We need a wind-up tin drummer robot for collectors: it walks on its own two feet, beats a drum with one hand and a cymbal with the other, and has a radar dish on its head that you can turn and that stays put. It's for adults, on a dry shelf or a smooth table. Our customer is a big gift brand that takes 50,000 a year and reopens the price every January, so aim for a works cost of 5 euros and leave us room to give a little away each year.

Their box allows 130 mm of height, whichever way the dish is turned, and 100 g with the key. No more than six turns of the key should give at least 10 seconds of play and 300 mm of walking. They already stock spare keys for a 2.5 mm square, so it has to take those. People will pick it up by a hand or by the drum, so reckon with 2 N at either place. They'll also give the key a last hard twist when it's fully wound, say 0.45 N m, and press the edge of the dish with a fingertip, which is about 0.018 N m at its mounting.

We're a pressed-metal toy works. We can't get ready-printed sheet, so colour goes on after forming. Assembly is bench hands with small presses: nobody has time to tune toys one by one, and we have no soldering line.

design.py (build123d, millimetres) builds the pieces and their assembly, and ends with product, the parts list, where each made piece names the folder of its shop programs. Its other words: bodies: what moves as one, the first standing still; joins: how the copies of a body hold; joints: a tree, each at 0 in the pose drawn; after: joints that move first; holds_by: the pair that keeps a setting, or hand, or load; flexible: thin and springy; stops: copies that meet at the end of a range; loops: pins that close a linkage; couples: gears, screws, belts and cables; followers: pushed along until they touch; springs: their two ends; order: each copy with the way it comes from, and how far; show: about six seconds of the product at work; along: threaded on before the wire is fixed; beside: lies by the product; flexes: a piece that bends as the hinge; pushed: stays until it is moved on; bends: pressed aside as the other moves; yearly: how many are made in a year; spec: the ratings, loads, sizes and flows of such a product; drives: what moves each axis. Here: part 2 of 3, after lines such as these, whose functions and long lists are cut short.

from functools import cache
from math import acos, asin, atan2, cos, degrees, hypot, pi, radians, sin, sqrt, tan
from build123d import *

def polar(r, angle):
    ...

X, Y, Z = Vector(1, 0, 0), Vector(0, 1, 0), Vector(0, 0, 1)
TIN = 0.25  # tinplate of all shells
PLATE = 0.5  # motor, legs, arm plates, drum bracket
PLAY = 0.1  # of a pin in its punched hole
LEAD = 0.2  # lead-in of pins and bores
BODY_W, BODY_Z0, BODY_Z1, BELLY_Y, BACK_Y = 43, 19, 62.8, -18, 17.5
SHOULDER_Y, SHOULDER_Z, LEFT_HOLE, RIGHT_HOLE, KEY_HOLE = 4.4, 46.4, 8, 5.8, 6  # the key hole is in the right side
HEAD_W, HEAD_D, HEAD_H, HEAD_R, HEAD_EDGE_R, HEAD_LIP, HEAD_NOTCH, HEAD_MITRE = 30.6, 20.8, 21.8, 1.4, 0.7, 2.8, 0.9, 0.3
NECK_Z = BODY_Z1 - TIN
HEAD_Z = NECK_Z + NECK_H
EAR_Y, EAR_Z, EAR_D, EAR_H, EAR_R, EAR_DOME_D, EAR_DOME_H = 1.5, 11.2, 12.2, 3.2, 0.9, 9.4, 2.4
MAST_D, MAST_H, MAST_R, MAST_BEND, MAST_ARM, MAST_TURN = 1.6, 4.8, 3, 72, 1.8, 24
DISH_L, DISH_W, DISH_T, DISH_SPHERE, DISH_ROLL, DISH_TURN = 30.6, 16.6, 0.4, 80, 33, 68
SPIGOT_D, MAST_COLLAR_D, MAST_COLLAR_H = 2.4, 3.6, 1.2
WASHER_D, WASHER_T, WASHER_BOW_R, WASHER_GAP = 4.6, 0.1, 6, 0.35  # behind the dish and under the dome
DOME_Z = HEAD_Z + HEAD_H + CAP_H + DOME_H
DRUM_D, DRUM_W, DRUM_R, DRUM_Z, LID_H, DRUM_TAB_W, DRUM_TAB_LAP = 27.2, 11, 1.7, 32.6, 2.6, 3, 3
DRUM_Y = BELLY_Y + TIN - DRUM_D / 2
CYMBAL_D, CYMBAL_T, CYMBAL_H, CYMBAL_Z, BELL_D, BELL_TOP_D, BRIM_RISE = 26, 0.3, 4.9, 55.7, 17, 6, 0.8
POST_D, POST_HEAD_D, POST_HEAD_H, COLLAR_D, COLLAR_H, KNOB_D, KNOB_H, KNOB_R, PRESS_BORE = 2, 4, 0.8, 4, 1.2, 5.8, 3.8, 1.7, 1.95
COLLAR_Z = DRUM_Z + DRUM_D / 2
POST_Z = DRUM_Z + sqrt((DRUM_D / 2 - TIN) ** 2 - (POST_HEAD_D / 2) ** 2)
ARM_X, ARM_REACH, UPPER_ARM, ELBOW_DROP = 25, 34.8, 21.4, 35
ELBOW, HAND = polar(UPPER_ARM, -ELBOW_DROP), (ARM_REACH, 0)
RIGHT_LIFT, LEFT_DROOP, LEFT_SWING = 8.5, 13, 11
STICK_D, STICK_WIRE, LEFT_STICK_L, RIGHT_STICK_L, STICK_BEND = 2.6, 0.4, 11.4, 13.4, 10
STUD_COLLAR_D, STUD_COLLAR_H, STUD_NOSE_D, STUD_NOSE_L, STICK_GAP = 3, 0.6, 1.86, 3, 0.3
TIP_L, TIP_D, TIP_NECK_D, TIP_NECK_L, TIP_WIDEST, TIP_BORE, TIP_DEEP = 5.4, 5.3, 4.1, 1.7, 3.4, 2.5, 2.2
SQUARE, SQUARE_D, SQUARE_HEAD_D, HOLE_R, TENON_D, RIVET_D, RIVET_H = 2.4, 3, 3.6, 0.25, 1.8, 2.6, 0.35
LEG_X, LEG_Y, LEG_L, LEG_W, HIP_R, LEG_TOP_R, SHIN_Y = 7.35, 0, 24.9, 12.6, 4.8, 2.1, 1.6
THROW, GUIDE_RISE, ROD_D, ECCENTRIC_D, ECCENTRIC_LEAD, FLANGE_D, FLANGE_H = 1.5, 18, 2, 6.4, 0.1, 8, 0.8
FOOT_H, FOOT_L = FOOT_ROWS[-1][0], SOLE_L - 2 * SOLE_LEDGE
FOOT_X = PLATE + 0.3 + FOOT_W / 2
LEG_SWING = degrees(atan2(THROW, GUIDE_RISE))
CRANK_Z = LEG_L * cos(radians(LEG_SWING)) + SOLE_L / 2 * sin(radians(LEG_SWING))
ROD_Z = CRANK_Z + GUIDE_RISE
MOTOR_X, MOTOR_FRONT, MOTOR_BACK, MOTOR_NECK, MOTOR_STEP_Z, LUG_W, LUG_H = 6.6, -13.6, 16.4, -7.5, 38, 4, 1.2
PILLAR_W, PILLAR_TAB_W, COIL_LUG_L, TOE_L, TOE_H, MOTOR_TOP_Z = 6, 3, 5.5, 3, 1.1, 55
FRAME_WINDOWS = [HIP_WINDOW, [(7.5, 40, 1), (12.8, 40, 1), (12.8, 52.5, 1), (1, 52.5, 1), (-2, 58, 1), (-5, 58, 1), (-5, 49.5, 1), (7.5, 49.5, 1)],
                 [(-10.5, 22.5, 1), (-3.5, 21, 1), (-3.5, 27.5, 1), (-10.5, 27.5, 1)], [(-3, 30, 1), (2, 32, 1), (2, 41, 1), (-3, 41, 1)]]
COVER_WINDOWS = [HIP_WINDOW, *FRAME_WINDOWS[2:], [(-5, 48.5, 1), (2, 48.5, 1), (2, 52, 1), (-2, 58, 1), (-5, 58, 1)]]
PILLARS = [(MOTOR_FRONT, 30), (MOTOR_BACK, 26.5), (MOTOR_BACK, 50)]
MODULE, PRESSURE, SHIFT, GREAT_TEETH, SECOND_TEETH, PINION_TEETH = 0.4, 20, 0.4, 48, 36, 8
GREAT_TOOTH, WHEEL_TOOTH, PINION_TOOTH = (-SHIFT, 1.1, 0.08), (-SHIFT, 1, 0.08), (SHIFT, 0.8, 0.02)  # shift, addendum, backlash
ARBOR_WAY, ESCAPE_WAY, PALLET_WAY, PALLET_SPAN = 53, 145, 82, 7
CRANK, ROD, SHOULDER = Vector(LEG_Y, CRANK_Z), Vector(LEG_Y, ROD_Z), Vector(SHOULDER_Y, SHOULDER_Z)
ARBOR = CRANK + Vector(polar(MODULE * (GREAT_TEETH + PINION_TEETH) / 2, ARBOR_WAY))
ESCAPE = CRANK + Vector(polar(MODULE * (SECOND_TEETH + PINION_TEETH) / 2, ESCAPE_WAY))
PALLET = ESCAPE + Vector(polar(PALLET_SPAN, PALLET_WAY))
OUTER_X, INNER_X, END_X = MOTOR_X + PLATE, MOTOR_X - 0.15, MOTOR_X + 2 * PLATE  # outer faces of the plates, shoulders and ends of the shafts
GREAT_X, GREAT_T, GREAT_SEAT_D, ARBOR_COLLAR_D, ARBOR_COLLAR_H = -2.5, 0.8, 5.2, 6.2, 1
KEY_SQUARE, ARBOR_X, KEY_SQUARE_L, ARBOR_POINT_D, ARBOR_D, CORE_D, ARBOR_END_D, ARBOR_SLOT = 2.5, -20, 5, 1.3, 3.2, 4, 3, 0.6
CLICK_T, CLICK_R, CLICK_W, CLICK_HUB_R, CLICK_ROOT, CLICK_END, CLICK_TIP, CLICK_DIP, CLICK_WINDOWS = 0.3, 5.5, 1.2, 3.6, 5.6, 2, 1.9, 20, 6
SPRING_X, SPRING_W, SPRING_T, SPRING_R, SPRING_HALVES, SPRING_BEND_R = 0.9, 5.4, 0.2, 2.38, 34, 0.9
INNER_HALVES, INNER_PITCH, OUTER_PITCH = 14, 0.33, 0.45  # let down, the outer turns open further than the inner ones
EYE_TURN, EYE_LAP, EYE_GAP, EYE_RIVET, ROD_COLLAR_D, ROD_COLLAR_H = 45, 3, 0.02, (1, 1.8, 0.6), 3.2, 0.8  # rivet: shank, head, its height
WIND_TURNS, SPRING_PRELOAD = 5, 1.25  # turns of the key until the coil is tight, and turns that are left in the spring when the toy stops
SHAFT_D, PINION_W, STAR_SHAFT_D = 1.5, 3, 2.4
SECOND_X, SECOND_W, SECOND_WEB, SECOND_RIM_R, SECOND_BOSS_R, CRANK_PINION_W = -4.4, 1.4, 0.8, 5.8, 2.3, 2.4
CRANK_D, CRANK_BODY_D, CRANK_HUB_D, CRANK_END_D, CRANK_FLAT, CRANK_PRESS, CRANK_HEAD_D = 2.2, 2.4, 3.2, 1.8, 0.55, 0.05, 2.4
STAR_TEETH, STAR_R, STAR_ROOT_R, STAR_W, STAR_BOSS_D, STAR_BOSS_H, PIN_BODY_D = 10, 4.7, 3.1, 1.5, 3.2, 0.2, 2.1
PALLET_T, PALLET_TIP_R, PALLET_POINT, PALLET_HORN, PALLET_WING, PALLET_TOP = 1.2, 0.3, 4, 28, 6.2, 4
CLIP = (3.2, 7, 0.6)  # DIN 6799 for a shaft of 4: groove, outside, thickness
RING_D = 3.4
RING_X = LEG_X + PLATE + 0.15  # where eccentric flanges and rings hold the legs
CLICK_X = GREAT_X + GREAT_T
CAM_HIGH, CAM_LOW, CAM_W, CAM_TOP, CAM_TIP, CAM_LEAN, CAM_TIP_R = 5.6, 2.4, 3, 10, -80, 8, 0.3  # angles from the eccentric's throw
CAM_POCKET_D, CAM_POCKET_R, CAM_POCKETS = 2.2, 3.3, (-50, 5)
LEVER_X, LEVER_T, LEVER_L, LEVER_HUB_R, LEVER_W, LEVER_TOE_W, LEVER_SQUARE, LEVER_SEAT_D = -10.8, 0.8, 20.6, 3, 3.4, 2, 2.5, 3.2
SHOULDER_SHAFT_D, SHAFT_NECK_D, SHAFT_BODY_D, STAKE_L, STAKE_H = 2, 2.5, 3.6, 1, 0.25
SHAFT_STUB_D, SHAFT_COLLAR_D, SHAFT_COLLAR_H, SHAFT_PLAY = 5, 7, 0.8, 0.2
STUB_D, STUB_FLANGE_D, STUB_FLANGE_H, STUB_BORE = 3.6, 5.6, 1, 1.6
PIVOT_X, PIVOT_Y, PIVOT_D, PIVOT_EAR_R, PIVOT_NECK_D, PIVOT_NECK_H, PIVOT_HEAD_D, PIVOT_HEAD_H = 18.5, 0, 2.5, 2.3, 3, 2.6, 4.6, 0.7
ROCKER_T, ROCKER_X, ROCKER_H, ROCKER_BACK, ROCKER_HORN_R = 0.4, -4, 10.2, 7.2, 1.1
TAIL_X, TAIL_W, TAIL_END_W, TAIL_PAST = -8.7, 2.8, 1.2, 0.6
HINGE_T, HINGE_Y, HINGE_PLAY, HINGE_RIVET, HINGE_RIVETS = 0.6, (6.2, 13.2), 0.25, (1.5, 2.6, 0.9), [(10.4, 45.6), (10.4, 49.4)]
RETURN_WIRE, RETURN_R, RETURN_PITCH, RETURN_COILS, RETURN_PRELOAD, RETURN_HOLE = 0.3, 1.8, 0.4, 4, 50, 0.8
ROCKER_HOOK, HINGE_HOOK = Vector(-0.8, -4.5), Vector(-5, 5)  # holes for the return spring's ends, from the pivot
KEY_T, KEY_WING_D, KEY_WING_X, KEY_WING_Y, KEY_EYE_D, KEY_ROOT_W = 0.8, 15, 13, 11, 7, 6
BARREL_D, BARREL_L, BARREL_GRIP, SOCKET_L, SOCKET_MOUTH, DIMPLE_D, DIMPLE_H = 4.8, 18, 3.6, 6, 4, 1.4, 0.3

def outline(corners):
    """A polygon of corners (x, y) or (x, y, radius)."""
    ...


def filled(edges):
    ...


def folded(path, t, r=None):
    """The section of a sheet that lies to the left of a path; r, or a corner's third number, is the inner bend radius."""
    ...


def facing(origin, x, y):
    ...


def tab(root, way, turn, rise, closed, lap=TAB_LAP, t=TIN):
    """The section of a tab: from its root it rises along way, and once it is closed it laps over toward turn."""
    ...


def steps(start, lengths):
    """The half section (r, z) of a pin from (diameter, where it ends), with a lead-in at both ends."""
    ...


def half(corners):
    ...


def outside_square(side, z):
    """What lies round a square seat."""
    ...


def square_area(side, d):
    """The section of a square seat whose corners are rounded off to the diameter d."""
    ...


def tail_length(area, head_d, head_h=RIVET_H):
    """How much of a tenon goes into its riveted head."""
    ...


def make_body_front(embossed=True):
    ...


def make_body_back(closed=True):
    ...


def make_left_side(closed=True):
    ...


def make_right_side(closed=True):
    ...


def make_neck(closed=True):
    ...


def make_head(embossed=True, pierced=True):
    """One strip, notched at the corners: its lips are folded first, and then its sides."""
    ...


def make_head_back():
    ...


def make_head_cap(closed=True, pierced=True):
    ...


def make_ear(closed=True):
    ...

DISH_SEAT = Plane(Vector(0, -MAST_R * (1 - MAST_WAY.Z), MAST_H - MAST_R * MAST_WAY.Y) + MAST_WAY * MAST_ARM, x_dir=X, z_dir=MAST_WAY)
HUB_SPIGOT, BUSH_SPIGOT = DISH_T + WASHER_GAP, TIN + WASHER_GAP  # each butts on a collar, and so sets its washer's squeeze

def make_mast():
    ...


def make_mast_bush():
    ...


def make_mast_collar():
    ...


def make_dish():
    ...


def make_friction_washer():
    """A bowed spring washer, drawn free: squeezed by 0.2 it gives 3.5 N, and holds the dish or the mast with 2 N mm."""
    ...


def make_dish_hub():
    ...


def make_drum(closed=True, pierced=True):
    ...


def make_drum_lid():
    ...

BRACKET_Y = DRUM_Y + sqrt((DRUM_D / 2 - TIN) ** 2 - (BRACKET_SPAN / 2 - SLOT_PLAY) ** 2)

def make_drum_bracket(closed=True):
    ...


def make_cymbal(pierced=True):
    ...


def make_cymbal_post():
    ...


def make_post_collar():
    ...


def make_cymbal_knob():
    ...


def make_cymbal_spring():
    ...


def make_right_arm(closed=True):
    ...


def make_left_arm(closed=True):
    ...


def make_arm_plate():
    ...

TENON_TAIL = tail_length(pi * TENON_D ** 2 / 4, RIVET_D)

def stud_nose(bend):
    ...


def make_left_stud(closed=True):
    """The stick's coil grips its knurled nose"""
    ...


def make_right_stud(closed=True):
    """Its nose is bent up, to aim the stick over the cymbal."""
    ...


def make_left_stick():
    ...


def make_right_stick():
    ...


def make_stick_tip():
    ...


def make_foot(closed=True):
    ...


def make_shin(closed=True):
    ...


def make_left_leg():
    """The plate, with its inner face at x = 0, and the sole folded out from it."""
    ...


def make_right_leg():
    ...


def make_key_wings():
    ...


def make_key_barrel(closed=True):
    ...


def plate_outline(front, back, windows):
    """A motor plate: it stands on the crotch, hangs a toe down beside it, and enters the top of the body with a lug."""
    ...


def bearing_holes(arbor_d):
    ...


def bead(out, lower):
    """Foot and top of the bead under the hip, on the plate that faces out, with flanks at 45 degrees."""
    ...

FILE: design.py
def make_motor_frame(closed=True, embossed=True):
    """Its upper window lets an anvil in behind the rivets of the arm's hinge."""
    bend = 2 * PLATE
    with BuildPart() as frame:
        extrude(Plane.YZ.offset(-OUTER_X) * plate_outline(MOTOR_FRONT + bend, MOTOR_BACK - bend, FRAME_WINDOWS), PLATE)
        extrude(bearing_holes(ARBOR_D), -OUTER_X, mode=Mode.SUBTRACT)
        for y, z in PILLARS:
            out = Y if y > 0 else -Y
            pillar = folded([(abs(y) - 2 * bend, -OUTER_X), (abs(y), -OUTER_X), (abs(y), MOTOR_X)], PLATE)
            extrude(facing((0, 0, z), out, X) * pillar, PILLAR_W / 2, both=True)
            extrude(tab(Vector(MOTOR_X, y, z) - out * PLATE, X, -out, PLATE, closed, 2, PLATE), PILLAR_TAB_W / 2, both=True)
        if embossed:
            loft(bead(-X, 0))
            loft(bead(-X, PLATE), mode=Mode.SUBTRACT)
    return frame.part


def make_motor_cover(embossed=True):
    bend, relief = 2 * PLATE, 0.7
    with BuildPart() as cover:
        with BuildSketch(Plane.YZ.offset(MOTOR_X)):
            add(plate_outline(MOTOR_FRONT, MOTOR_BACK, COVER_WINDOWS))
            with Locations(*PILLARS):
                Rectangle(2 * (PLATE + 0.12), PILLAR_TAB_W + PLAY, mode=Mode.SUBTRACT)
            with Locations((MOTOR_BACK, ARBOR.Y)):
                Rectangle(2 * (bend + relief), PILLAR_W + 2 * relief, mode=Mode.SUBTRACT)
            with Locations(*HINGE_RIVETS):
                Circle((HINGE_RIVET[0] + PLAY) / 2, mode=Mode.SUBTRACT)
        extrude(amount=PLATE)
        extrude(bearing_holes(ARBOR_END_D), OUTER_X, mode=Mode.SUBTRACT)
        lug = folded([(MOTOR_BACK - 2 * bend, -OUTER_X), (MOTOR_BACK, -OUTER_X), (MOTOR_BACK, COIL_LUG_L - OUTER_X)], PLATE)
        extrude(facing((0, 0, ARBOR.Y), Y, -X) * lug, PILLAR_W / 2, both=True)  # keeps the coil from opening further
        if embossed:
            loft(bead(X, 0))
            loft(bead(X, PLATE), mode=Mode.SUBTRACT)
    return cover.part


def gear(teeth, shift, addendum, backlash, turn=0):
    """Involute teeth, the first of them centred at the angle turn."""
    pitch, alpha = MODULE * teeth / 2, radians(PRESSURE)
    base, root, tip = pitch * cos(alpha), pitch + MODULE * (shift - 1.25), pitch + MODULE * (shift + addendum)
    at_base = (pi / 2 + 2 * shift * tan(alpha)) / teeth - backlash / 2 / pitch + tan(alpha) - alpha
    flank = [(r, degrees(at_base - tan(acos(base / r)) + acos(base / r))) for r in (base, (base + tip) / 2, tip)]
    edges, step = [], 360 / teeth
    for middle in (turn + k * step for k in range(teeth)):
        for s in (-1, 1):
            edges.append(Edge.make_three_point_arc(*[polar(r, middle + s * a) for r, a in flank]))
            edges.append(Edge.make_line(*[polar(r, middle + s * flank[0][1]) for r in (root, base)]))
        edges.append(Edge.make_line(*[polar(tip, middle + s * flank[2][1]) for s in (-1, 1)]))
        edges.append(Edge.make_line(polar(root, middle + flank[0][1]), polar(root, middle + step - flank[0][1])))
    return filled(edges)


def meshed(turn, way, teeth):
    """How a pinion stands, which lies in the direction way from a wheel that stands at turn."""
    return (way + 180 + 180 / PINION_TEETH - (turn - way) * teeth / PINION_TEETH) % (360 / PINION_TEETH)


def bearing_of(way):
    return degrees(atan2(way.Y, way.X))


def wound(start, moves, aside=0):
    """The edges along a strip that runs through moves (length, clockwise angle, radius), and where it ends and heads."""
    edges, here, way = [], Vector(start) + Y * aside, X
    for length, angle, radius in moves:
        if length:
            edges.append(Edge.make_line(here, here + way * length))
            here += way * length
        if angle:
            centre = here + way.cross(Z) * (aside + (radius if angle > 0 else -radius))
            end = centre + (here - centre).rotate(Axis.Z, -angle)
            edges.append(Edge.make_tangent_arc(here, way, end))
            here, way = end, way.rotate(Axis.Z, -angle)
    return edges, here, way


# A tongue lies in the arbor's slot, with its knee sunk in the slot's mouth. The outer end is a closed eye round the guide rod.
SPRING_COIL = [(0, 180, SPRING_R + (INNER_PITCH * min(k, INNER_HALVES) + OUTER_PITCH * max(k - INNER_HALVES, 0)) / 2)
               for k in range(SPRING_HALVES)]  # 580 long in 17 turns; tight on the core it has 22
SPRING_START = (0.2 - CORE_D / 2, (ARBOR_SLOT - SPRING_T) / 2)
KNEE_Y = SPRING_START[1] - SPRING_BEND_R
SPRING_KNEE = Vector(sqrt((SPRING_R - SPRING_BEND_R) ** 2 - KNEE_Y ** 2), KNEE_Y)
SPRING_MOVES = [(SPRING_KNEE.X - SPRING_START[0], 90 - bearing_of(SPRING_KNEE), SPRING_BEND_R), *SPRING_COIL]
_, COIL_END, COIL_WAY = wound(SPRING_START, SPRING_MOVES)
EYE_R, EYE_GRIP = (ROD_D + PLAY + SPRING_T) / 2, 2 * SPRING_T + EYE_GAP
EYE_ASIDE = COIL_END + COIL_WAY.cross(Z) * EYE_R
EYE_RUN = sqrt((ROD - ARBOR).length ** 2 - EYE_ASIDE.cross(COIL_WAY).length ** 2) - EYE_ASIDE.dot(COIL_WAY)
EYE_SLOPE = (2 * EYE_R - SPRING_T - EYE_GAP - (EYE_R + SPRING_BEND_R) * (1 - cos(radians(EYE_TURN)))) / sin(radians(EYE_TURN))
SPRING_MOVES += [(EYE_RUN, 180, EYE_R), (0, EYE_TURN, EYE_R), (EYE_SLOPE, -EYE_TURN, SPRING_BEND_R), (EYE_LAP, 0, 0)]
EYE_SEAT = Plane(wound(SPRING_START, SPRING_MOVES, SPRING_T / 2)[1] + COIL_WAY * EYE_LAP / 2 + Z * SPRING_W / 2, x_dir=COIL_WAY, z_dir=COIL_WAY.cross(Z))
ARBOR_TURN = bearing_of(ROD - ARBOR) - bearing_of(EYE_ASIDE + COIL_WAY * EYE_RUN)
SECOND_TURN = meshed(ARBOR_TURN, ARBOR_WAY + 180, GREAT_TEETH)
STAR_TURN = PALLET_WAY - 90


def make_mainspring():
    """Wound tight it gives 50 N mm at 1400 MPa all along, and then stops the key: its eye bears a hand's 80 N of pull."""
    (outer, a, _), (inner, b, _) = (wound(SPRING_START, SPRING_MOVES, s * SPRING_T / 2) for s in (1, -1))
    with BuildPart() as spring:
        extrude(filled([*outer, *inner, Edge.make_line(a, b), Edge.make_line(outer[0] @ 0, inner[0] @ 0)]), SPRING_W)
        with BuildSketch(EYE_SEAT):
            Circle((EYE_RIVET[0] + PLAY) / 2)
        extrude(amount=-EYE_GRIP, mode=Mode.SUBTRACT)
    return spring.part


def rivet(d, head_d, head_h, grip):
    with BuildPart() as part:
        with BuildSketch(Plane.XZ):
            with BuildLine():
                Polyline((head_d / 2, 0), (d / 2, 0), (d / 2, -grip), (head_d / 2, -grip))
                Line((0, head_h), (0, -grip - head_h))
                TangentArc((0, head_h), (head_d / 2, 0), tangent=(1, 0))
                TangentArc((0, -grip - head_h), (head_d / 2, -grip), tangent=(1, 0))
            make_face()
        revolve(axis=Axis.Z)
    return part.part


def make_eye_rivet():
    return rivet(*EYE_RIVET, EYE_GRIP)


def make_hinge_rivet():
    return rivet(*HINGE_RIVET, PLATE + HINGE_T)


def groove(clip, z):
    """The groove in a shaft for a clip that stands at z."""
    d, outside, t = clip
    return half([(d / 2, z - 0.025), (outside / 2, z - 0.025), (outside / 2, z + t + 0.025), (d / 2, z + t + 0.025)])


CLIP_X, CLICK_SEAT_X = CLICK_X + CLICK_T + PLAY, CLICK_X - 0.2
ARBOR_COLLAR_X, GROOVE_X = GREAT_X - 0.03, CLIP_X - 0.025  # wheel and click lie between the collar's face and the clip's groove
ARBOR_SIDE = steps(ARBOR_X, [(ARBOR_D, -INNER_X), (CORE_D, GREAT_X - ARBOR_COLLAR_H), (ARBOR_COLLAR_D, ARBOR_COLLAR_X), (GREAT_SEAT_D, GROOVE_X),
                             (CORE_D, INNER_X), (ARBOR_END_D, OUTER_X + LEAD)])
ARBOR_SIDE[1:3] = [(ARBOR_POINT_D / 2, ARBOR_X), (ARBOR_D / 2, ARBOR_X + (ARBOR_D - ARBOR_POINT_D) / 2)]  # a point that leads the key on


def make_arbor():
    with BuildPart() as arbor:
        revolve(half(ARBOR_SIDE), Axis.Z)
        extrude(outside_square(KEY_SQUARE, ARBOR_X), KEY_SQUARE_L, mode=Mode.SUBTRACT)  # takes a 2.5 square clock key
        extrude(outside_square(CORE_D, CLICK_SEAT_X), GROOVE_X - CLICK_SEAT_X, mode=Mode.SUBTRACT)  # drives the click
        revolve(groove(CLIP, CLIP_X), Axis.Z, mode=Mode.SUBTRACT)
        with BuildSketch(Plane.XY.offset(SPRING_X)):
            Rectangle(2 * CORE_D, ARBOR_SLOT)
        extrude(amount=OUTER_X, mode=Mode.SUBTRACT)
    return arbor.part


def click_windows():
    """The ratchet: windows in the great wheel that the click's fingers drop into."""
    edge, length = CLICK_END + CLICK_T * sin(radians(CLICK_DIP)) + 0.01, CLICK_TIP + 0.8
    with BuildSketch() as windows:
        with PolarLocations(0, CLICK_WINDOWS), Locations((CLICK_R, length / 2 - edge)):
            RectangleRounded(CLICK_W + 1, length, 0.4)
    return windows.sketch


def make_great_wheel():
    with BuildPart() as wheel:
        extrude(gear(GREAT_TEETH, *GREAT_TOOTH), GREAT_T)
        extrude(click_windows(), GREAT_T, mode=Mode.SUBTRACT)
        Hole((GREAT_SEAT_D + PLAY) / 2)
    return wheel.part


def make_click():
    x0, x1 = CLICK_R - CLICK_W / 2, CLICK_R + CLICK_W / 2
    run, dip = polar(CLICK_TIP, CLICK_DIP)
    with BuildPart() as click:
        with BuildSketch():
            Circle(CLICK_HUB_R)
            with PolarLocations(0, 2):
                add(outline([(2, 1.8), (x0, CLICK_ROOT, 0.3), (x0, 1), (x1, 1), (x1, CLICK_ROOT + 1, 1.2), (x0 - 1.2, CLICK_ROOT + 1, 1.2), (-1, 2.8)]))
            RectangleRounded(CORE_D + 0.04, CORE_D + 0.04, HOLE_R, mode=Mode.SUBTRACT)
        extrude(amount=CLICK_T)
        for s in (1, -1):  # the fingers' tips dip into the wheel
            finger = folded([(-1, 0), (CLICK_END - run, 0), (CLICK_END, -dip)], CLICK_T, 4 * CLICK_T)
            extrude(facing(X * s * CLICK_R, -Y * s, Z) * finger, CLICK_W / 2, both=True)
    return click.part


def make_arbor_clip():
    groove_d, outside, t = CLIP
    with BuildPart() as clip:
        with BuildSketch():
            Circle(outside / 2)
            Circle(groove_d / 2, mode=Mode.SUBTRACT)
            Rectangle(outside, 0.85 * groove_d, align=(Align.MIN, Align.CENTER), mode=Mode.SUBTRACT)
        extrude(amount=t)
    return clip.part


def make_ring():
    """Pushed onto a knurled end of the guide rod."""
    with BuildPart() as ring:
        with BuildSketch():
            Circle(RING_D / 2)
            Circle(PRESS_BORE / 2, mode=Mode.SUBTRACT)
        extrude(amount=PLATE)
    return ring.part


ECCENTRIC_X, CAM_X = OUTER_X + 0.15, RING_X + FLANGE_H
CRANK_END_X = CAM_X + CAM_W


def crank_end(less=0):
    """The section of the crankshaft's ends: its flat faces away from the throw, which lies toward +x."""
    with BuildSketch() as section:
        Circle((CRANK_END_D - less) / 2)
        with Locations((less / 2 - CRANK_FLAT, 0)):
            Rectangle(CRANK_END_D, CRANK_END_D, align=(Align.MAX, Align.CENTER), mode=Mode.SUBTRACT)
    return section.sketch

def make_crankshaft(closed=True):
    """Cast in one with its pinion and the second wheel. The flats set the eccentrics half a turn apart and the shoulders their end play,
    and its ends are spun over them."""
    wheel_x, pinion_x = SECOND_X + SECOND_W, SECOND_X + SECOND_W + CRANK_PINION_W
    with BuildPart() as crank:
        revolve(half([(0, -ECCENTRIC_X), (CRANK_D / 2, -ECCENTRIC_X), (CRANK_D / 2, -INNER_X + LEAD), (CRANK_HUB_D / 2, -INNER_X + LEAD), (CRANK_HUB_D / 2, SECOND_X),
                      (CRANK_BODY_D / 2, SECOND_X), (CRANK_BODY_D / 2, pinion_x), (CRANK_D / 2, INNER_X - 1), (CRANK_D / 2, ECCENTRIC_X), (0, ECCENTRIC_X)]), Axis.Z)
        extrude(Plane.XY.offset(SECOND_X) * gear(SECOND_TEETH, *WHEEL_TOOTH, SECOND_TURN), SECOND_W)
        with BuildSketch(Plane.XY.offset(SECOND_X + SECOND_WEB)):
            Circle(SECOND_RIM_R)
            Circle(SECOND_BOSS_R, mode=Mode.SUBTRACT)
        extrude(amount=SECOND_W, mode=Mode.SUBTRACT)
        extrude(Plane.XY.offset(wheel_x) * gear(PINION_TEETH, *PINION_TOOTH, SECOND_TURN), CRANK_PINION_W)
        for out, throw in ((Z, -X), (-Z, X)):
            tail = 0 if closed else tail_length(crank_end().area, CRANK_HEAD_D)
            extrude(Plane(out * ECCENTRIC_X, x_dir=throw, z_dir=out) * crank_end(), CRANK_END_X + tail - ECCENTRIC_X)
            if closed:
                with BuildSketch(Plane(out * CRANK_END_X, z_dir=out)):
                    Circle(CRANK_HEAD_D / 2)
                extrude(amount=RIVET_H)
            chamfer(crank.faces().sort_by(Axis((0, 0, 0), out))[-1].edges(), LEAD)
    return crank.part


CAM_RISE_R, CAM_RISE = (CAM_HIGH + CAM_LOW) / 2, Vector(polar((CAM_HIGH - CAM_LOW) / 2, CAM_TOP))  # the half circle that lifts an arm


def cam_outline():
    """A snail: it lifts an arm over half a turn, holds it, and lets it fly. Its flank leans, so that it can be turned backwards too."""
    foot = CAM_TIP + CAM_LEAN - degrees(asin(CAM_HIGH * sin(radians(CAM_LEAN)) / CAM_LOW))
    with BuildSketch() as snail:
        with BuildLine():
            CenterArc((0, 0), CAM_HIGH, CAM_TIP, CAM_TOP - CAM_TIP)
            CenterArc(CAM_RISE, CAM_RISE_R, CAM_TOP, 180)
            CenterArc((0, 0), CAM_LOW, CAM_TOP + 180, foot + 180 - CAM_TOP)
            Line(polar(CAM_LOW, foot), polar(CAM_HIGH, CAM_TIP))
        make_face()
        fillet(snail.vertices().sort_by_distance((*polar(CAM_HIGH, CAM_TIP), 0))[0], CAM_TIP_R)
    return snail.sketch


def make_left_eccentric():
    """The leg's eccentric and its flange, moulded in one with the arm's cam."""
    with BuildPart() as eccentric:
        with Locations((THROW, 0)):
            Cylinder(ECCENTRIC_D / 2, RING_X - ECCENTRIC_X, align=(Align.CENTER, Align.CENTER, Align.MIN))
        chamfer(eccentric.edges().group_by(Axis.Z)[0], ECCENTRIC_LEAD)
        with BuildSketch(Plane.XY.offset(RING_X - ECCENTRIC_X)), Locations((THROW, 0)):
            Circle(FLANGE_D / 2)
        extrude(amount=FLANGE_H)
        extrude(Plane.XY.offset(CAM_X - ECCENTRIC_X) * cam_outline(), CAM_W)
        with BuildSketch(Plane.XY.offset(CAM_X - ECCENTRIC_X)):
            with Locations(*[polar(CAM_POCKET_R, angle) for angle in CAM_POCKETS]):
                Circle(CAM_POCKET_D / 2)
        extrude(amount=CAM_W, mode=Mode.SUBTRACT)
        extrude(crank_end(CRANK_PRESS), CRANK_END_X, mode=Mode.SUBTRACT)
    return eccentric.part


def make_right_eccentric():
    with BuildPart() as eccentric:
        add(make_left_eccentric())
        mirror(about=Plane.XZ, mode=Mode.REPLACE)
    return eccentric.part


STAR = [polar(*((STAR_ROOT_R, STAR_R)[k % 2 == 0], k * 180 / STAR_TEETH)) + (0.15,) for k in range(2 * STAR_TEETH)]


def make_star_wheel():
    """Moulded in one with its pinion and its shaft."""
    star_x = STAR_BOSS_H - INNER_X
    pinion_x = star_x + STAR_W
    with BuildPart() as wheel:
        revolve(half(steps(-END_X, [(SHAFT_D, -INNER_X), (STAR_BOSS_D, star_x), (SHAFT_D, END_X)])), Axis.Z)
        with Locations((0, 0, pinion_x + PINION_W)):
            Cone(STAR_SHAFT_D / 2, PIN_BODY_D / 2, INNER_X - pinion_x - PINION_W, align=(Align.CENTER, Align.CENTER, Align.MIN))
        extrude(Plane.XY.offset(star_x) * outline(STAR), STAR_W)
        turn = meshed(SECOND_TURN, ESCAPE_WAY, SECOND_TEETH) - STAR_TURN
        extrude(Plane.XY.offset(pinion_x) * gear(PINION_TEETH, *PINION_TOOTH, turn), PINION_W)
    return wheel.part


def pallet_outline():
    """An anchor whose two horns span two and a half teeth of the star; its inertia sets the pace."""
    way = 90 - 1.25 * 360 / STAR_TEETH
    apex = Vector(polar(PALLET_POINT - PALLET_TIP_R, way)) - Y * PALLET_SPAN
    inner, outer = apex + Vector(polar(2.2, way + PALLET_HORN)), apex + Vector(polar(2.6, way - PALLET_HORN))
    right = [(inner.X, inner.Y, 0.7), (apex.X, apex.Y, PALLET_TIP_R), (outer.X, outer.Y), (PALLET_WING, outer.Y, 0.8), (PALLET_WING, PALLET_TOP, 1.2)]
    return outline(right + [(-x, y, *r) for x, y, *r in right[::-1]])


def make_pallet():
    with BuildPart() as pallet:
        extrude(pallet_outline(), PALLET_T)
        Hole((SHAFT_D + PLAY) / 2)
    return pallet.part


PALLET_PIN = steps(-END_X, [(SHAFT_D, PALLET_T + 0.15 - INNER_X), (PIN_BODY_D, MOTOR_X), (SHAFT_D, END_X)])


def make_pallet_pin():
    with BuildPart() as pin:
        revolve(half(PALLET_PIN), Axis.Z)
    return pin.part


ROD_END_X = RING_X + PLATE + 0.7
GUIDE_ROD = steps(-ROD_END_X, [(ROD_D, SPRING_X - LEAD - ROD_COLLAR_H), (ROD_COLLAR_D, SPRING_X - LEAD), (ROD_D, ROD_END_X)])


def make_guide_rod():
    """Its ends are the studs in the legs' slots, and the mainspring's eye lies between its collar and the cover."""
    with BuildPart() as rod:
        revolve(half(GUIDE_ROD), Axis.Z)
    return rod.part


# ---------------------------------------------------------------- where the links stand

def across(x, place, angle=0):
    """A piece whose z runs along x, at (y, z), turned by angle."""
    return Plane.YZ.offset(x).location * Location(tuple(place)[:2], angle)


def spot(at, *point):
    return (at * Pos(*point)).position


HEAD_AT = Pos(Z=HEAD_Z)
MAST_AT = Pos(Z=DOME_Z) * Rot(Z=MAST_TURN)
DISH_AT = MAST_AT * DISH_SEAT.location
LEFT_LEG_AT = Pos(LEG_X, LEG_Y - THROW, CRANK_Z) * Rot(X=-LEG_SWING)
RIGHT_LEG_AT = Pos(-LEG_X, LEG_Y + THROW, CRANK_Z) * Rot(X=LEG_SWING)
KEY_TILT = atan2((BARREL_D - KEY_T) / 2, KEY_WING_X + KEY_WING_D / 2 - BARREL_GRIP + LEAD)
KEY_AT = Pos(-15, 44, BARREL_D / 2 * cos(KEY_TILT) + (BARREL_GRIP - LEAD) * sin(KEY_TILT)) * Rot(Z=275) * Rot(Y=degrees(KEY_TILT))
SPRING_AT = across(SPRING_X, ARBOR, ARBOR_TURN)
PIVOT_AT = Pos(PIVOT_X, PIVOT_Y, SHOULDER_Z)
ROCKER_AT = PIVOT_AT * Rot(Z=LEFT_SWING)
LEFT_ARM_AT = ROCKER_AT * across(ARM_X - PIVOT_X, (SHOULDER_Y - PIVOT_Y, 0), 180 + LEFT_DROOP)
RIGHT_ARM_AT = across(-ARM_X, SHOULDER, 180 - RIGHT_LIFT) * Rot(X=180)
LEFT_PLATE_AT = LEFT_ARM_AT * Pos(Z=PLATE) * Rot(X=180)
LEFT_STUD_AT = LEFT_PLATE_AT * Pos(*HAND, PLATE)
RIGHT_STUD_AT = RIGHT_ARM_AT * Pos(*HAND) * Rot(Z=90 - RIGHT_LIFT) * Rot(X=180)
LEFT_STICK_AT, RIGHT_STICK_AT = LEFT_STUD_AT * stud_nose(0).location, RIGHT_STUD_AT * stud_nose(STICK_BEND).location * Pos(Z=STICK_GAP)
LEVER_SIGHT = CRANK + CAM_RISE - SHOULDER  # the lever lies on the right cam's rise, and the rocker's tail on the top of the left one
LEVER_WAY = bearing_of(LEVER_SIGHT) - degrees(asin(CAM_RISE_R / LEVER_SIGHT.length))
TAIL_Y = (LEG_Y - CAM_HIGH - PIVOT_Y - (TAIL_X + TAIL_END_W) * sin(radians(LEFT_SWING))) / cos(radians(LEFT_SWING))


# ---------------------------------------------------------------- arm drives

SQUARE_TAIL = tail_length(square_area(SQUARE, SQUARE_D), SQUARE_HEAD_D)
LEVER_SEAT, SHAFT_COLLAR_Z = ARM_X + LEVER_X, ARM_X - BODY_W / 2 + TIN + SHAFT_PLAY
STAKE_D = sqrt(SHAFT_NECK_D ** 2 + (4 / pi * square_area(LEVER_SQUARE, LEVER_SEAT_D) - SHAFT_NECK_D ** 2) * STAKE_L / STAKE_H)  # upset from the seat's corners
SHAFT_SQUARES = [(SQUARE, -PLATE - SQUARE_TAIL, 0), (LEVER_SQUARE, LEVER_SEAT, LEVER_SEAT + LEVER_T + STAKE_L)]  # across flats, from, to


def shoulder_shaft(closed):
    body = [(SQUARE_D, 0), (SHAFT_STUB_D, SHAFT_COLLAR_Z), (SHAFT_COLLAR_D, SHAFT_COLLAR_Z + SHAFT_COLLAR_H), (SHAFT_BODY_D, LEVER_SEAT)]
    journal = [(SHAFT_NECK_D, ARM_X - OUTER_X - SHAFT_PLAY), (SHOULDER_SHAFT_D, ARM_X + OUTER_X + 3 * SHAFT_PLAY)]
    if closed:
        return steps(-PLATE - RIVET_H, [(SQUARE_HEAD_D, -PLATE), *body, (LEVER_SEAT_D, LEVER_SEAT + LEVER_T), (STAKE_D, LEVER_SEAT + LEVER_T + STAKE_H), *journal])
    return steps(SHAFT_SQUARES[0][1], [*body, (LEVER_SEAT_D, SHAFT_SQUARES[1][2]), *journal])


def make_shoulder_shaft(closed=True):
    """Lever and arm are riveted on the bench, on an anvil under the collar, which then keeps the shaft behind the body's side."""
    with BuildPart() as shaft:
        revolve(half(shoulder_shaft(closed)), Axis.Z)
        for side, z0, z1 in [(SQUARE, -PLATE, 0), (LEVER_SQUARE, LEVER_SEAT, LEVER_SEAT + LEVER_T)] if closed else SHAFT_SQUARES:
            extrude(outside_square(side, z0), z1 - z0, mode=Mode.SUBTRACT)
    return shaft.part


def make_arm_lever():
    """The cam lifts the right arm 9 degrees by this lever's edge. The arm then drops onto the cam's foot, and its stick whips on into the cymbal at 0.3 m/s."""
    with BuildPart() as lever:
        with BuildSketch():
            Circle(LEVER_HUB_R)
            add(outline([(0, 0), (0, -LEVER_HUB_R), (LEVER_L / 2, -LEVER_W, 5), (LEVER_L - LEVER_TOE_W / 2, -LEVER_TOE_W, 0.8), (LEVER_L, 0, 0.2)]))
            RectangleRounded(LEVER_SQUARE, LEVER_SQUARE, HOLE_R, rotation=-RIGHT_LIFT - LEVER_WAY, mode=Mode.SUBTRACT)
        extrude(amount=LEVER_T)
    return lever.part


STUB_L = ARM_X - PIVOT_X - ROCKER_X - ROCKER_T
BORE_AREA = pi * STUB_BORE ** 2 / 4
HOLLOW_TAIL = (pi * SQUARE_HEAD_D ** 2 / 4 - BORE_AREA) * RIVET_H / (square_area(SQUARE, SQUARE_D) - BORE_AREA)
STUB_SQUARES = [(SQUARE, -PLATE - HOLLOW_TAIL, 0), (SQUARE, STUB_L, STUB_L + ROCKER_T + SQUARE_TAIL)]


def shoulder_stub(closed):
    body, end = [(SQUARE_D, 0), (STUB_FLANGE_D, STUB_FLANGE_H), (STUB_D, STUB_L)], STUB_L + ROCKER_T
    if closed:
        side = steps(-PLATE - RIVET_H, [(SQUARE_HEAD_D, -PLATE), *body, (SQUARE_D, end), (SQUARE_HEAD_D, end + RIVET_H)])
    else:
        side = steps(STUB_SQUARES[0][1], [*body, (SQUARE_D, STUB_SQUARES[1][2])])
    return [(0, 0), (STUB_BORE / 2, 0), (STUB_BORE / 2, side[0][1]), *side[1:]]


def make_shoulder_stub(closed=True):
    """Its hollow tenon is rolled over the arm plate with 1 kN, while a fork of 2 mm backs the flange, outside the body."""
    with BuildPart() as stub:
        revolve(half(shoulder_stub(closed)), Axis.Z)
        for side, z0, z1 in [(SQUARE, -PLATE, 0), (SQUARE, STUB_L, STUB_L + ROCKER_T)] if closed else STUB_SQUARES:
            extrude(outside_square(side, z0), z1 - z0, mode=Mode.SUBTRACT)
    return stub.part


HINGE_Z0, HINGE_Z1 = -ROCKER_H / 2 - HINGE_T, ROCKER_H / 2 + HINGE_PLAY + HINGE_T  # the outer faces of its ears


def make_arm_hinge():
    """Holds the left arm's pivot at both ends; drawn from the pivot."""
    x0, (y0, y1), r = OUTER_X - PIVOT_X, (y - PIVOT_Y for y in HINGE_Y), PIVOT_EAR_R
    root = x0 + 2
    with BuildPart() as hinge:
        extrude(Plane.XZ.offset(-y0) * folded([(root, HINGE_Z1), (x0, HINGE_Z1), (x0, HINGE_Z0), (root, HINGE_Z0)], HINGE_T, HINGE_T / 2), y1 - y0, dir=Y)
        for z, holes in ((HINGE_Z0, [(Vector(), TENON_D)]), (HINGE_Z1 - HINGE_T, [(Vector(), PIVOT_D + PLAY), (HINGE_HOOK, RETURN_HOLE)])):
            with BuildSketch(Plane.XY.offset(z)):
                with BuildLine():
                    heel = Line((root, y1), (root, y0))
                    ends = [polar(r, bearing_of(p) + s * degrees(acos(r / p.length))) for p, s in ((heel @ 0, -1), (heel @ 1, 1))]
                    Line(heel @ 0, ends[0])
                    ThreePointArc(ends[0], (r, 0), ends[1])
                    Line(ends[1], heel @ 1)
                make_face()
                for place, d in holes:
                    with Locations(place):
                        Circle(d / 2, mode=Mode.SUBTRACT)
            extrude(amount=HINGE_T, dir=Z)
        with BuildSketch(Plane.YZ.offset(x0)):
            with Locations(*[(y - PIVOT_Y, z - SHOULDER_Z) for y, z in HINGE_RIVETS]):
                Circle((HINGE_RIVET[0] + PLAY) / 2)
        extrude(amount=HINGE_T, mode=Mode.SUBTRACT)
    return hinge.part


def pivot_pin(closed):
    tenon = [(RIVET_D, HINGE_Z0)] * closed + [(TENON_D, HINGE_Z0 + HINGE_T)]
    neck = HINGE_Z1 + PIVOT_NECK_H
    return steps(HINGE_Z0 - (RIVET_H if closed else TENON_TAIL), [*tenon, (PIVOT_D, HINGE_Z1), (PIVOT_NECK_D, neck), (PIVOT_HEAD_D, neck + PIVOT_HEAD_H)])


def make_pivot_pin(closed=True):
    """Its neck seats on the upper ear and carries the return spring; it is riveted under the lower ear."""
    with BuildPart() as pin:
        revolve(half(pivot_pin(closed)), Axis.Z)
    return pin.part


def make_rocker(drilled=True):
    """Swings with the left arm. Its tail follows the cam 8 from the pivot, and is the overload spring: with the hand held on the drum
    it gives 2.7 mm, at 3.5 N and 800 MPa."""
    t, r, z = ROCKER_T, 4 * ROCKER_T, ROCKER_H / 2
    web_z, end_z = z - t - r, CRANK_Z - TAIL_PAST - SHOULDER_Z
    with BuildPart() as rocker:
        extrude(Plane.XZ * folded([(0, z), (ROCKER_X, z), (ROCKER_X, -z), (0, -z)], t, r), PIVOT_EAR_R, both=True)
        with Locations((0, 0, z - t / 2), (0, 0, t / 2 - z)):
            Cylinder(PIVOT_EAR_R, t, arc_size=180, rotation=(0, 0, -90), align=(Align.CENTER, Align.MIN, Align.CENTER))
        with BuildSketch(Plane.XY.offset(z)):  # a horn for the return spring
            SlotCenterPoint((ROCKER_HOOK.X, ROCKER_HOOK.Y / 2), ROCKER_HOOK, 2 * ROCKER_HORN_R)
            with Locations(ROCKER_HOOK):
                Circle(RETURN_HOLE / 2, mode=Mode.SUBTRACT)
        extrude(amount=-t)
        extrude(folded([(ROCKER_X, ROCKER_BACK), (ROCKER_X, TAIL_Y), (TAIL_X + TAIL_W, TAIL_Y)], t, r), web_z, both=True)
        tail = [(TAIL_X + TAIL_W, web_z), (TAIL_X, web_z, 1.5), (TAIL_X, end_z, 0.3), (TAIL_X + TAIL_END_W, end_z, 0.3), (TAIL_X + TAIL_END_W, end_z + 3), (TAIL_X + TAIL_W, -web_z)]
        extrude(Plane.XZ.offset(-TAIL_Y) * outline(tail), t)
        with BuildSketch(Plane.YZ.offset(ROCKER_X)):
            with Locations((SHOULDER_Y - PIVOT_Y, 0)):
                RectangleRounded(SQUARE, SQUARE, HOLE_R, rotation=LEFT_DROOP)
        extrude(amount=t, mode=Mode.SUBTRACT)
        if drilled:
            Hole((PIVOT_D + PLAY) / 2)
    return rocker.part


def hook_place(hole, way):
    """Where the return spring's wire bears on the side of its hole."""
    return hole.rotate(Axis.Z, way * degrees((RETURN_HOLE - RETURN_WIRE) / 2 / hole.length))


# The return spring winds clockwise up the pin's neck, from a hook in the rocker to a hook in the hinge.
RETURN_TIP, RETURN_HEEL = hook_place(ROCKER_HOOK.rotate(Axis.Z, LEFT_SWING), -1), hook_place(HINGE_HOOK, 1)
RETURN_FROM = bearing_of(RETURN_TIP) - degrees(acos(RETURN_R / RETURN_TIP.length))
RETURN_TO = bearing_of(RETURN_HEEL) + degrees(acos(RETURN_R / RETURN_HEEL.length))
RETURN_WRAP = (RETURN_FROM - RETURN_TO) % 360 + 360 * RETURN_COILS
RETURN_H, RETURN_Z = RETURN_PITCH * RETURN_WRAP / 360, HINGE_Z1 + RETURN_WIRE
RETURN_HOOK_Z = ROCKER_H / 2 - ROCKER_T - 0.8 - RETURN_Z


def make_return_spring():
    """Throws the left stick onto the drum at 0.5 m/s, with 1.3 N mm as it sits and 0.8 at the beat."""
    with BuildPart() as spring:
        with BuildLine():
            turns_up = Helix(RETURN_PITCH, RETURN_H, RETURN_R, lefthand=True, mode=Mode.PRIVATE).rotate(Axis.Z, RETURN_FROM)
            add(turns_up)
        with BuildSketch(Plane(turns_up @ 0, z_dir=turns_up % 0)):
            Circle(RETURN_WIRE / 2)
        sweep(is_frenet=True)
        for start, place in ((turns_up @ 0, RETURN_TIP), (turns_up @ 1, RETURN_HEEL)):
            knee = place + Z * start.Z
            root = start - (knee - start).normalized() * 0.05
            with BuildLine():
                FilletPolyline(root, knee, place + Z * RETURN_HOOK_Z, radius=2 * RETURN_WIRE)
            with BuildSketch(Plane(root, z_dir=knee - root)):
                Circle(RETURN_WIRE / 2 - 0.005)
            sweep()
    return spring.part


# ---------------------------------------------------------------- the product

if __name__ == "__main__":
    ear, foot, shin, arm_plate, tip = make_ear(), make_foot(), make_shin(), make_arm_plate(), make_stick_tip()
    ring, washer, collar, hinge_rivet = make_ring(), make_friction_washer(), make_mast_collar(), make_hinge_rivet()
    assembly = Compound(children=[
        Location() * make_body_front(),  # Body front-1
        Location() * make_body_back(),  # Body back-1
        Location() * make_left_side(),  # Left side-1
        Location() * make_right_side(),  # Right side-1
        Pos(Z=NECK_Z) * make_neck(),  # Neck-1
        HEAD_AT * make_head(),  # Head-1
        HEAD_AT * make_head_back(),  # Head back-1
        HEAD_AT * Pos(Z=HEAD_H) * make_head_cap(),  # Head cap-1
        HEAD_AT * across(HEAD_W / 2, (EAR_Y, EAR_Z)) * ear,  # Ear-1
        HEAD_AT * across(-HEAD_W / 2, (EAR_Y, EAR_Z)) * Rot(X=180) * ear,  # Ear-2
        MAST_AT * make_mast(),  # Mast-1
        DISH_AT * Pos(Z=-WASHER_GAP) * washer,  # Friction washer-1
        Pos(Z=DOME_Z - BUSH_SPIGOT) * washer,  # Friction washer-2
        *[at * Pos(Z=-MAST_COLLAR_H) * collar for at in (DISH_AT * Pos(Z=-WASHER_GAP), Pos(Z=DOME_Z - BUSH_SPIGOT))],  # Mast collar
        MAST_AT * make_mast_bush(),  # Mast bush-1
        DISH_AT * Rot(Z=-DISH_ROLL) * make_dish(),  # Dish-1
        DISH_AT * Pos(Z=DISH_T) * make_dish_hub(),  # Dish hub-1
        across(-DRUM_W / 2, (DRUM_Y, DRUM_Z)) * make_drum(),  # Drum-1
        across(DRUM_W / 2, (DRUM_Y, DRUM_Z)) * Rot(X=180) * make_drum_lid(),  # Drum lid-1
        Pos(0, BRACKET_Y, DRUM_Z) * make_drum_bracket(),  # Drum bracket-1
        Pos(0, DRUM_Y, POST_Z) * make_cymbal_post(),  # Cymbal post-1
        Pos(0, DRUM_Y, COLLAR_Z) * make_post_collar(),  # Post collar-1
        Pos(0, DRUM_Y, COLLAR_Z + COLLAR_H) * make_cymbal_spring(),  # Cymbal spring-1
        Pos(0, DRUM_Y, CYMBAL_Z) * make_cymbal(),  # Cymbal-1
        Pos(0, DRUM_Y, CYMBAL_Z) * make_cymbal_knob(),  # Cymbal knob-1
        *[at * arm_plate for at in (LEFT_PLATE_AT, RIGHT_ARM_AT)],  # Arm plate
        LEFT_ARM_AT * Pos(Z=PLATE) * make_left_arm(),  # Left arm-1
        RIGHT_ARM_AT * Pos(Z=PLATE) * make_right_arm(),  # Right arm-1
        LEFT_STUD_AT * make_left_stud(),  # Left stud-1
        RIGHT_STUD_AT * make_right_stud(),  # Right stud-1
        LEFT_STICK_AT * make_left_stick(),  # Left stick-1
        RIGHT_STICK_AT * make_right_stick(),  # Right stick-1
        LEFT_STICK_AT * Pos(Z=LEFT_STICK_L - TIP_DEEP) * tip,  # Stick tip-1
        RIGHT_STICK_AT * Pos(Z=RIGHT_STICK_L - TIP_DEEP) * tip,  # Stick tip-2
        LEFT_LEG_AT * make_left_leg(),  # Left leg-1
        RIGHT_LEG_AT * make_right_leg(),  # Right leg-1
        LEFT_LEG_AT * Pos(FOOT_X, 0, PLATE - LEG_L) * foot,  # Foot-1
        RIGHT_LEG_AT * Pos(-FOOT_X, 0, PLATE - LEG_L) * foot,  # Foot-2
        LEFT_LEG_AT * Pos(PLATE, SHIN_Y, PLATE + FOOT_H - LEG_L) * shin,  # Shin-1
        RIGHT_LEG_AT * Pos(-PLATE, SHIN_Y, PLATE + FOOT_H - LEG_L) * Rot(Z=180) * shin,  # Shin-2
        Location() * make_motor_frame(),  # Motor frame-1
        Location() * make_motor_cover(),  # Motor cover-1
        across(0, ARBOR, ARBOR_TURN) * make_arbor(),  # Arbor-1
        across(GREAT_X, ARBOR, ARBOR_TURN) * make_great_wheel(),  # Great wheel-1
        across(CLICK_X, ARBOR, ARBOR_TURN) * make_click(),  # Click-1
        across(CLIP_X, ARBOR, 90) * make_arbor_clip(),  # Arbor clip-1
        SPRING_AT * make_mainspring(),  # Mainspring-1
        SPRING_AT * EYE_SEAT.location * make_eye_rivet(),  # Eye rivet-1
        across(0, CRANK) * make_crankshaft(),  # Crankshaft-1
        across(ECCENTRIC_X, CRANK, 180) * make_left_eccentric(),  # Left eccentric-1
        across(-ECCENTRIC_X, CRANK) * Rot(X=180) * make_right_eccentric(),  # Right eccentric-1
        across(0, ESCAPE, STAR_TURN) * make_star_wheel(),  # Star wheel-1
        across(0, PALLET) * make_pallet_pin(),  # Pallet pin-1
        across(-INNER_X, PALLET, STAR_TURN) * make_pallet(),  # Pallet-1
        across(0, ROD) * make_guide_rod(),  # Guide rod-1
        *[across(x, ROD) * ring for x in (RING_X, -RING_X - PLATE)],  # Ring
        RIGHT_ARM_AT * Rot(X=180) * make_shoulder_shaft(),  # Shoulder shaft-1
        across(LEVER_X, SHOULDER, LEVER_WAY) * make_arm_lever(),  # Arm lever-1
        PIVOT_AT * make_arm_hinge(),  # Arm hinge-1
        *[across(OUTER_X + HINGE_T, place) * hinge_rivet for place in HINGE_RIVETS],  # Hinge rivet
        PIVOT_AT * make_pivot_pin(),  # Pivot pin-1
        ROCKER_AT * make_rocker(),  # Rocker-1
        LEFT_ARM_AT * Rot(X=180) * make_shoulder_stub(),  # Shoulder stub-1
        PIVOT_AT * Pos(Z=RETURN_Z) * make_return_spring(),  # Return spring-1
        KEY_AT * Pos(Z=-KEY_T / 2) * make_key_wings(),  # Key wings-1
        KEY_AT * Plane.YZ.location * make_key_barrel(),  # Key barrel-1
    ])

GOLD, RED, PLATED, YELLOW = "#b39b3c paint", "#cc2020 paint", "zinc steel", "#a9a45c zinc steel"
SHEET, WIRE, BRASS, BRASS_WIRE, SPRING_STEEL, ACETAL = "steel DC01", "cold-heading steel C10C", "brass C360", "brass C260", "spring steel", "acetal (POM)"

MADE = [  # names, material, finish
    (["Body front", "Body back", "Left side", "Right side", "Head", "Head back", "Left arm", "Right arm", "Shin"], SHEET, GOLD),
    (["Neck", "Head cap", "Ear", "Drum", "Drum lid", "Foot"], SHEET, RED),
    (["Dish", "Cymbal", "Key wings"], SHEET, "nickel"),
    (["Key barrel"], WIRE, "nickel"),
    (["Arm plate", "Left leg", "Right leg"], SHEET, YELLOW),
    (["Motor frame", "Motor cover", "Great wheel", "Pallet", "Arm lever", "Arm hinge", "Drum bracket", "Ring"], SHEET, PLATED),
    (["Mast", "Cymbal post", "Left stud", "Right stud", "Arbor", "Pallet pin", "Pivot pin"], WIRE, PLATED),
    (["Shoulder shaft", "Shoulder stub"], WIRE, "blackened steel"),
    (["Dish hub", "Mast collar", "Post collar", "Cymbal knob", "Stick tip"], BRASS, "brass"),
    (["Mast bush"], BRASS, "nickel"),
    (["Guide rod"], BRASS_WIRE, "brass"),
    (["Crankshaft"], "zinc", "zinc"),
    (["Left eccentric", "Right eccentric", "Star wheel"], ACETAL, "white plastic"),
    (["Mainspring", "Click", "Rocker", "Return spring", "Cymbal spring", "Left stick", "Right stick"], SPRING_STEEL, "steel"),
]
SET = ["Body back", "Left side", "Right side", "Neck", "Head cap", "Ear", "Drum", "Drum bracket", "Left arm", "Right arm", "Left stud", "Right stud",
       "Foot", "Shin", "Motor frame", "Crankshaft", "Pivot pin", "Shoulder shaft", "Shoulder stub", "Key barrel"]
FLEXIBLE = ["Click", "Mainspring", "Return spring", "Left stick", "Right stick"]
PIECES = {name: {"folder": name.lower().replace(" ", "_"), "material": material, "finish": finish,
                 **{word: True for word, these in (("set", SET), ("flexible", FLEXIBLE)) if name in these}}
          for names, material, finish in MADE for name in names}
LEFT_OUT, DISH_OUT = Plane(LEFT_ARM_AT).z_dir, Plane(DISH_AT).z_dir
LEFT_AIM, RIGHT_AIM = Plane(LEFT_STICK_AT).z_dir, Plane(RIGHT_STICK_AT).z_dir
LEFT_UP, RIGHT_UP = Plane(LEFT_LEG_AT).z_dir, Plane(RIGHT_LEG_AT).z_dir
STRIKE, CYMBAL_DROP, RIGHT_RAISED = -19.5, 0.5, -35  # the left stick meets the drum; the right lever meets the cam's foot, and the belly


def put(copy, way=None, travel=30):
    return {"put": [copy], **({"from": way, "travel": travel} if way else {})}


def group(name, first, *others):
    return {"group": name, "steps": [put(first), *others]}


def axle(name, on, moves, x, place, **more):
    return {"name": name, "type": "hinge", "on": on, "moves": moves, "at": [x, place.X, place.Y], "axis": [1, 0, 0], **more}


product = {
    "name": "Wind-up tin drummer robot",
    "yearly": 50000,
    "pieces": {**PIECES, "Arbor clip": {"bought": f"DIN6799 {CLIP[0]}"},
               "Eye rivet": {"bought": f"RIVET {EYE_RIVET[0]}x{EYE_GRIP:g}"}, "Hinge rivet": {"bought": f"RIVET {HINGE_RIVET[0]}x{PLATE + HINGE_T:g}"},
               "Friction washer": {"bought": "wave washer 2.5 x 4.6 x 0.1, one wave", "material": SPRING_STEEL, "finish": "steel", "grams": 0.01, "flexible": True}},
    "bodies": {
        "frame": ["Motor frame-1"],
        "great wheel": ["Great wheel-1"],
        "arbor": ["Arbor-1", "Click-1", "Arbor clip-1"],
        "crank": ["Crankshaft-1", "Left eccentric-1", "Right eccentric-1"],
        "star": ["Star wheel-1"],
        "pallet": ["Pallet-1"],
        "left leg": ["Left leg-1", "Foot-1", "Shin-1"],
        "right leg": ["Right leg-1", "Foot-2", "Shin-2"],
        "left arm": ["Rocker-1", "Shoulder stub-1", "Arm plate-1", "Left arm-1", "Left stud-1", "Left stick-1", "Stick tip-1"],
        "right arm": ["Shoulder shaft-1", "Arm lever-1", "Arm plate-2", "Right arm-1", "Right stud-1", "Right stick-1"],
        "right tip": ["Stick tip-2"],
        "mast": ["Mast-1", "Dish hub-1", "Mast bush-1", "Mast collar-1", "Mast collar-2", "Friction washer-1"],
        "dish": ["Dish-1"],
    },
    "joins": [
        *[[side, half_, "stake"] for side in ("Left side-1", "Right side-1", "Neck-1") for half_ in ("Body front-1", "Body back-1")],
        *[[tabbed, wall, "stake"] for tabbed in ("Neck-1", "Head cap-1") for wall in ("Head-1", "Head back-1")],
        ["Body back-1", "Body front-1", "stake"], ["Ear-1", "Head-1", "stake"], ["Ear-2", "Head-1", "stake"],
        # each slides onto the wire, and is then squeezed tight in a smooth collet
        *[["Mast-1", seated, "crimp"] for seated in ("Dish hub-1", "Mast bush-1", "Mast collar-1", "Mast collar-2")],
        ["Drum-1", "Drum lid-1", "stake"], ["Drum bracket-1", "Body front-1", "stake"],
        ["Cymbal post-1", "Post collar-1", "press"], ["Cymbal post-1", "Cymbal knob-1", "press"],
        ["Guide rod-1", "Ring-1", "press"], ["Guide rod-1", "Ring-2", "press"],
        ["Motor frame-1", "Motor cover-1", "stake"], ["Pivot pin-1", "Arm hinge-1", "stake"],
        *[["Crankshaft-1", seated, "stake"] for seated in ("Left eccentric-1", "Right eccentric-1")],
        *[[f"{name}-{k}", f"{side} leg-1", "stake"] for k, side in ((1, "Left"), (2, "Right")) for name in ("Foot", "Shin")],
        *[[f"{side} {name}-1", f"Arm plate-{k}", "stake"] for k, side in ((1, "Left"), (2, "Right")) for name in ("arm", "stud")],
        # the coils are twisted onto their studs and into their tips, and grip by their own spring
        ["Left stud-1", "Left stick-1", "press"], ["Right stud-1", "Right stick-1", "press"], ["Left stick-1", "Stick tip-1", "press"], ["Right stick-1", "Stick tip-2", "press"],
        ["Shoulder stub-1", "Rocker-1", "stake"], ["Shoulder stub-1", "Arm plate-1", "stake"],
        ["Shoulder shaft-1", "Arm lever-1", "stake"], ["Shoulder shaft-1", "Arm plate-2", "stake"], ["Key barrel-1", "Key wings-1", "stake"],
    ],
    "joints": [
        axle("motor", "frame", "great wheel", GREAT_X, ARBOR),
        # the click lets the key turn one way only, until the coil is tight on its core
        axle("winding", "great wheel", "arbor", GREAT_X, ARBOR, range=[0, 360 * WIND_TURNS], holds_by=["Click-1", "Great wheel-1"]),
        axle("crank", "frame", "crank", 0, CRANK),
        axle("star", "frame", "star", -INNER_X, ESCAPE),
        # the star's teeth swing the pallet 6 degrees each way
        axle("pallet", "frame", "pallet", -INNER_X, PALLET, range=[-9, 9]),
        axle("left hip", "crank", "left leg", LEG_X, CRANK - X * THROW),
        axle("right hip", "crank", "right leg", -LEG_X, CRANK + X * THROW),
        axle("right shoulder", "frame", "right arm", -MOTOR_X, SHOULDER, range=[RIGHT_RAISED, CYMBAL_DROP]),
        {"name": "left shoulder", "type": "hinge", "on": "frame", "moves": "left arm", "at": PIVOT_AT.position, "axis": Z, "range": [STRIKE, 3.5]},
        {"name": "right stick", "type": "hinge", "on": "right arm", "moves": "right tip", "at": spot(RIGHT_STICK_AT, 0, 0, STUD_NOSE_L), "axis": -Y,
         "range": [0, 15], "flexes": "Right stick-1"},
        {"name": "mast", "type": "hinge", "on": "frame", "moves": "mast", "at": MAST_AT.position, "axis": Z, "after": {"dish": DISH_ROLL},
         "holds_by": ["Friction washer-2", "Mast collar-2"]},
        {"name": "dish", "type": "hinge", "on": "mast", "moves": "dish", "at": DISH_AT.position, "axis": DISH_OUT, "range": [DISH_ROLL - DISH_TURN, DISH_ROLL + DISH_TURN],
         "holds_by": ["Friction washer-1", "Dish-1"]},
    ],
    "loops": [
        {"between": ["left leg", "frame"], "type": "slot", "at": [LEG_X, LEG_Y, ROD_Z], "axis": X, "along": LEFT_UP},
        {"between": ["right leg", "frame"], "type": "slot", "at": [-LEG_X, LEG_Y, ROD_Z], "axis": X, "along": RIGHT_UP},
    ],
    "couples": [
        {"follows": "crank", "drive": "motor", "ratio": -GREAT_TEETH / PINION_TEETH, "between": ["Crankshaft-1", "Great wheel-1"]},
        {"follows": "star", "drive": "crank", "ratio": -SECOND_TEETH / PINION_TEETH, "between": ["Star wheel-1", "Crankshaft-1"]},
    ],
    "followers": [
        {"joint": "pallet", "between": ["Pallet-1", "Star wheel-1"], "pushed": True},
        {"joint": "left shoulder", "between": ["Rocker-1", "Left eccentric-1"], "toward": -1},
        {"joint": "right shoulder", "between": ["Arm lever-1", "Right eccentric-1"], "toward": 1},
        {"joint": "right stick", "between": ["Stick tip-2", "Cymbal-1"], "toward": -1},
    ],
    "stops": [{"joint": "left shoulder", "at": STRIKE, "between": ["Stick tip-1", "Drum lid-1"]}],
    # No electrics. The mainspring drives every axis but the mast and the dish: 50 N mm wound tight, 29 half run down, at 20 turns a minute.
    "drives": [{"joint": "motor", "by": ["Mainspring-1", "Great wheel-1"], "rated": 0.029, "peak": 0.05, "speed": 120}],
    "bends": [["Click-1", "Great wheel-1"]],
    "springs": [
        {"copy": "Mainspring-1", "from": ["frame", [SPRING_X + SPRING_W / 2, ROD.X, ROD.Y]], "to": ["arbor", [SPRING_X + SPRING_W / 2, ARBOR.X, ARBOR.Y]]},
        {"copy": "Return spring-1", "from": ["frame", spot(PIVOT_AT, RETURN_HEEL + Z * (RETURN_Z + RETURN_HOOK_Z))],
         "to": ["left arm", spot(PIVOT_AT, RETURN_TIP + Z * (RETURN_Z + RETURN_HOOK_Z))]},
    ],
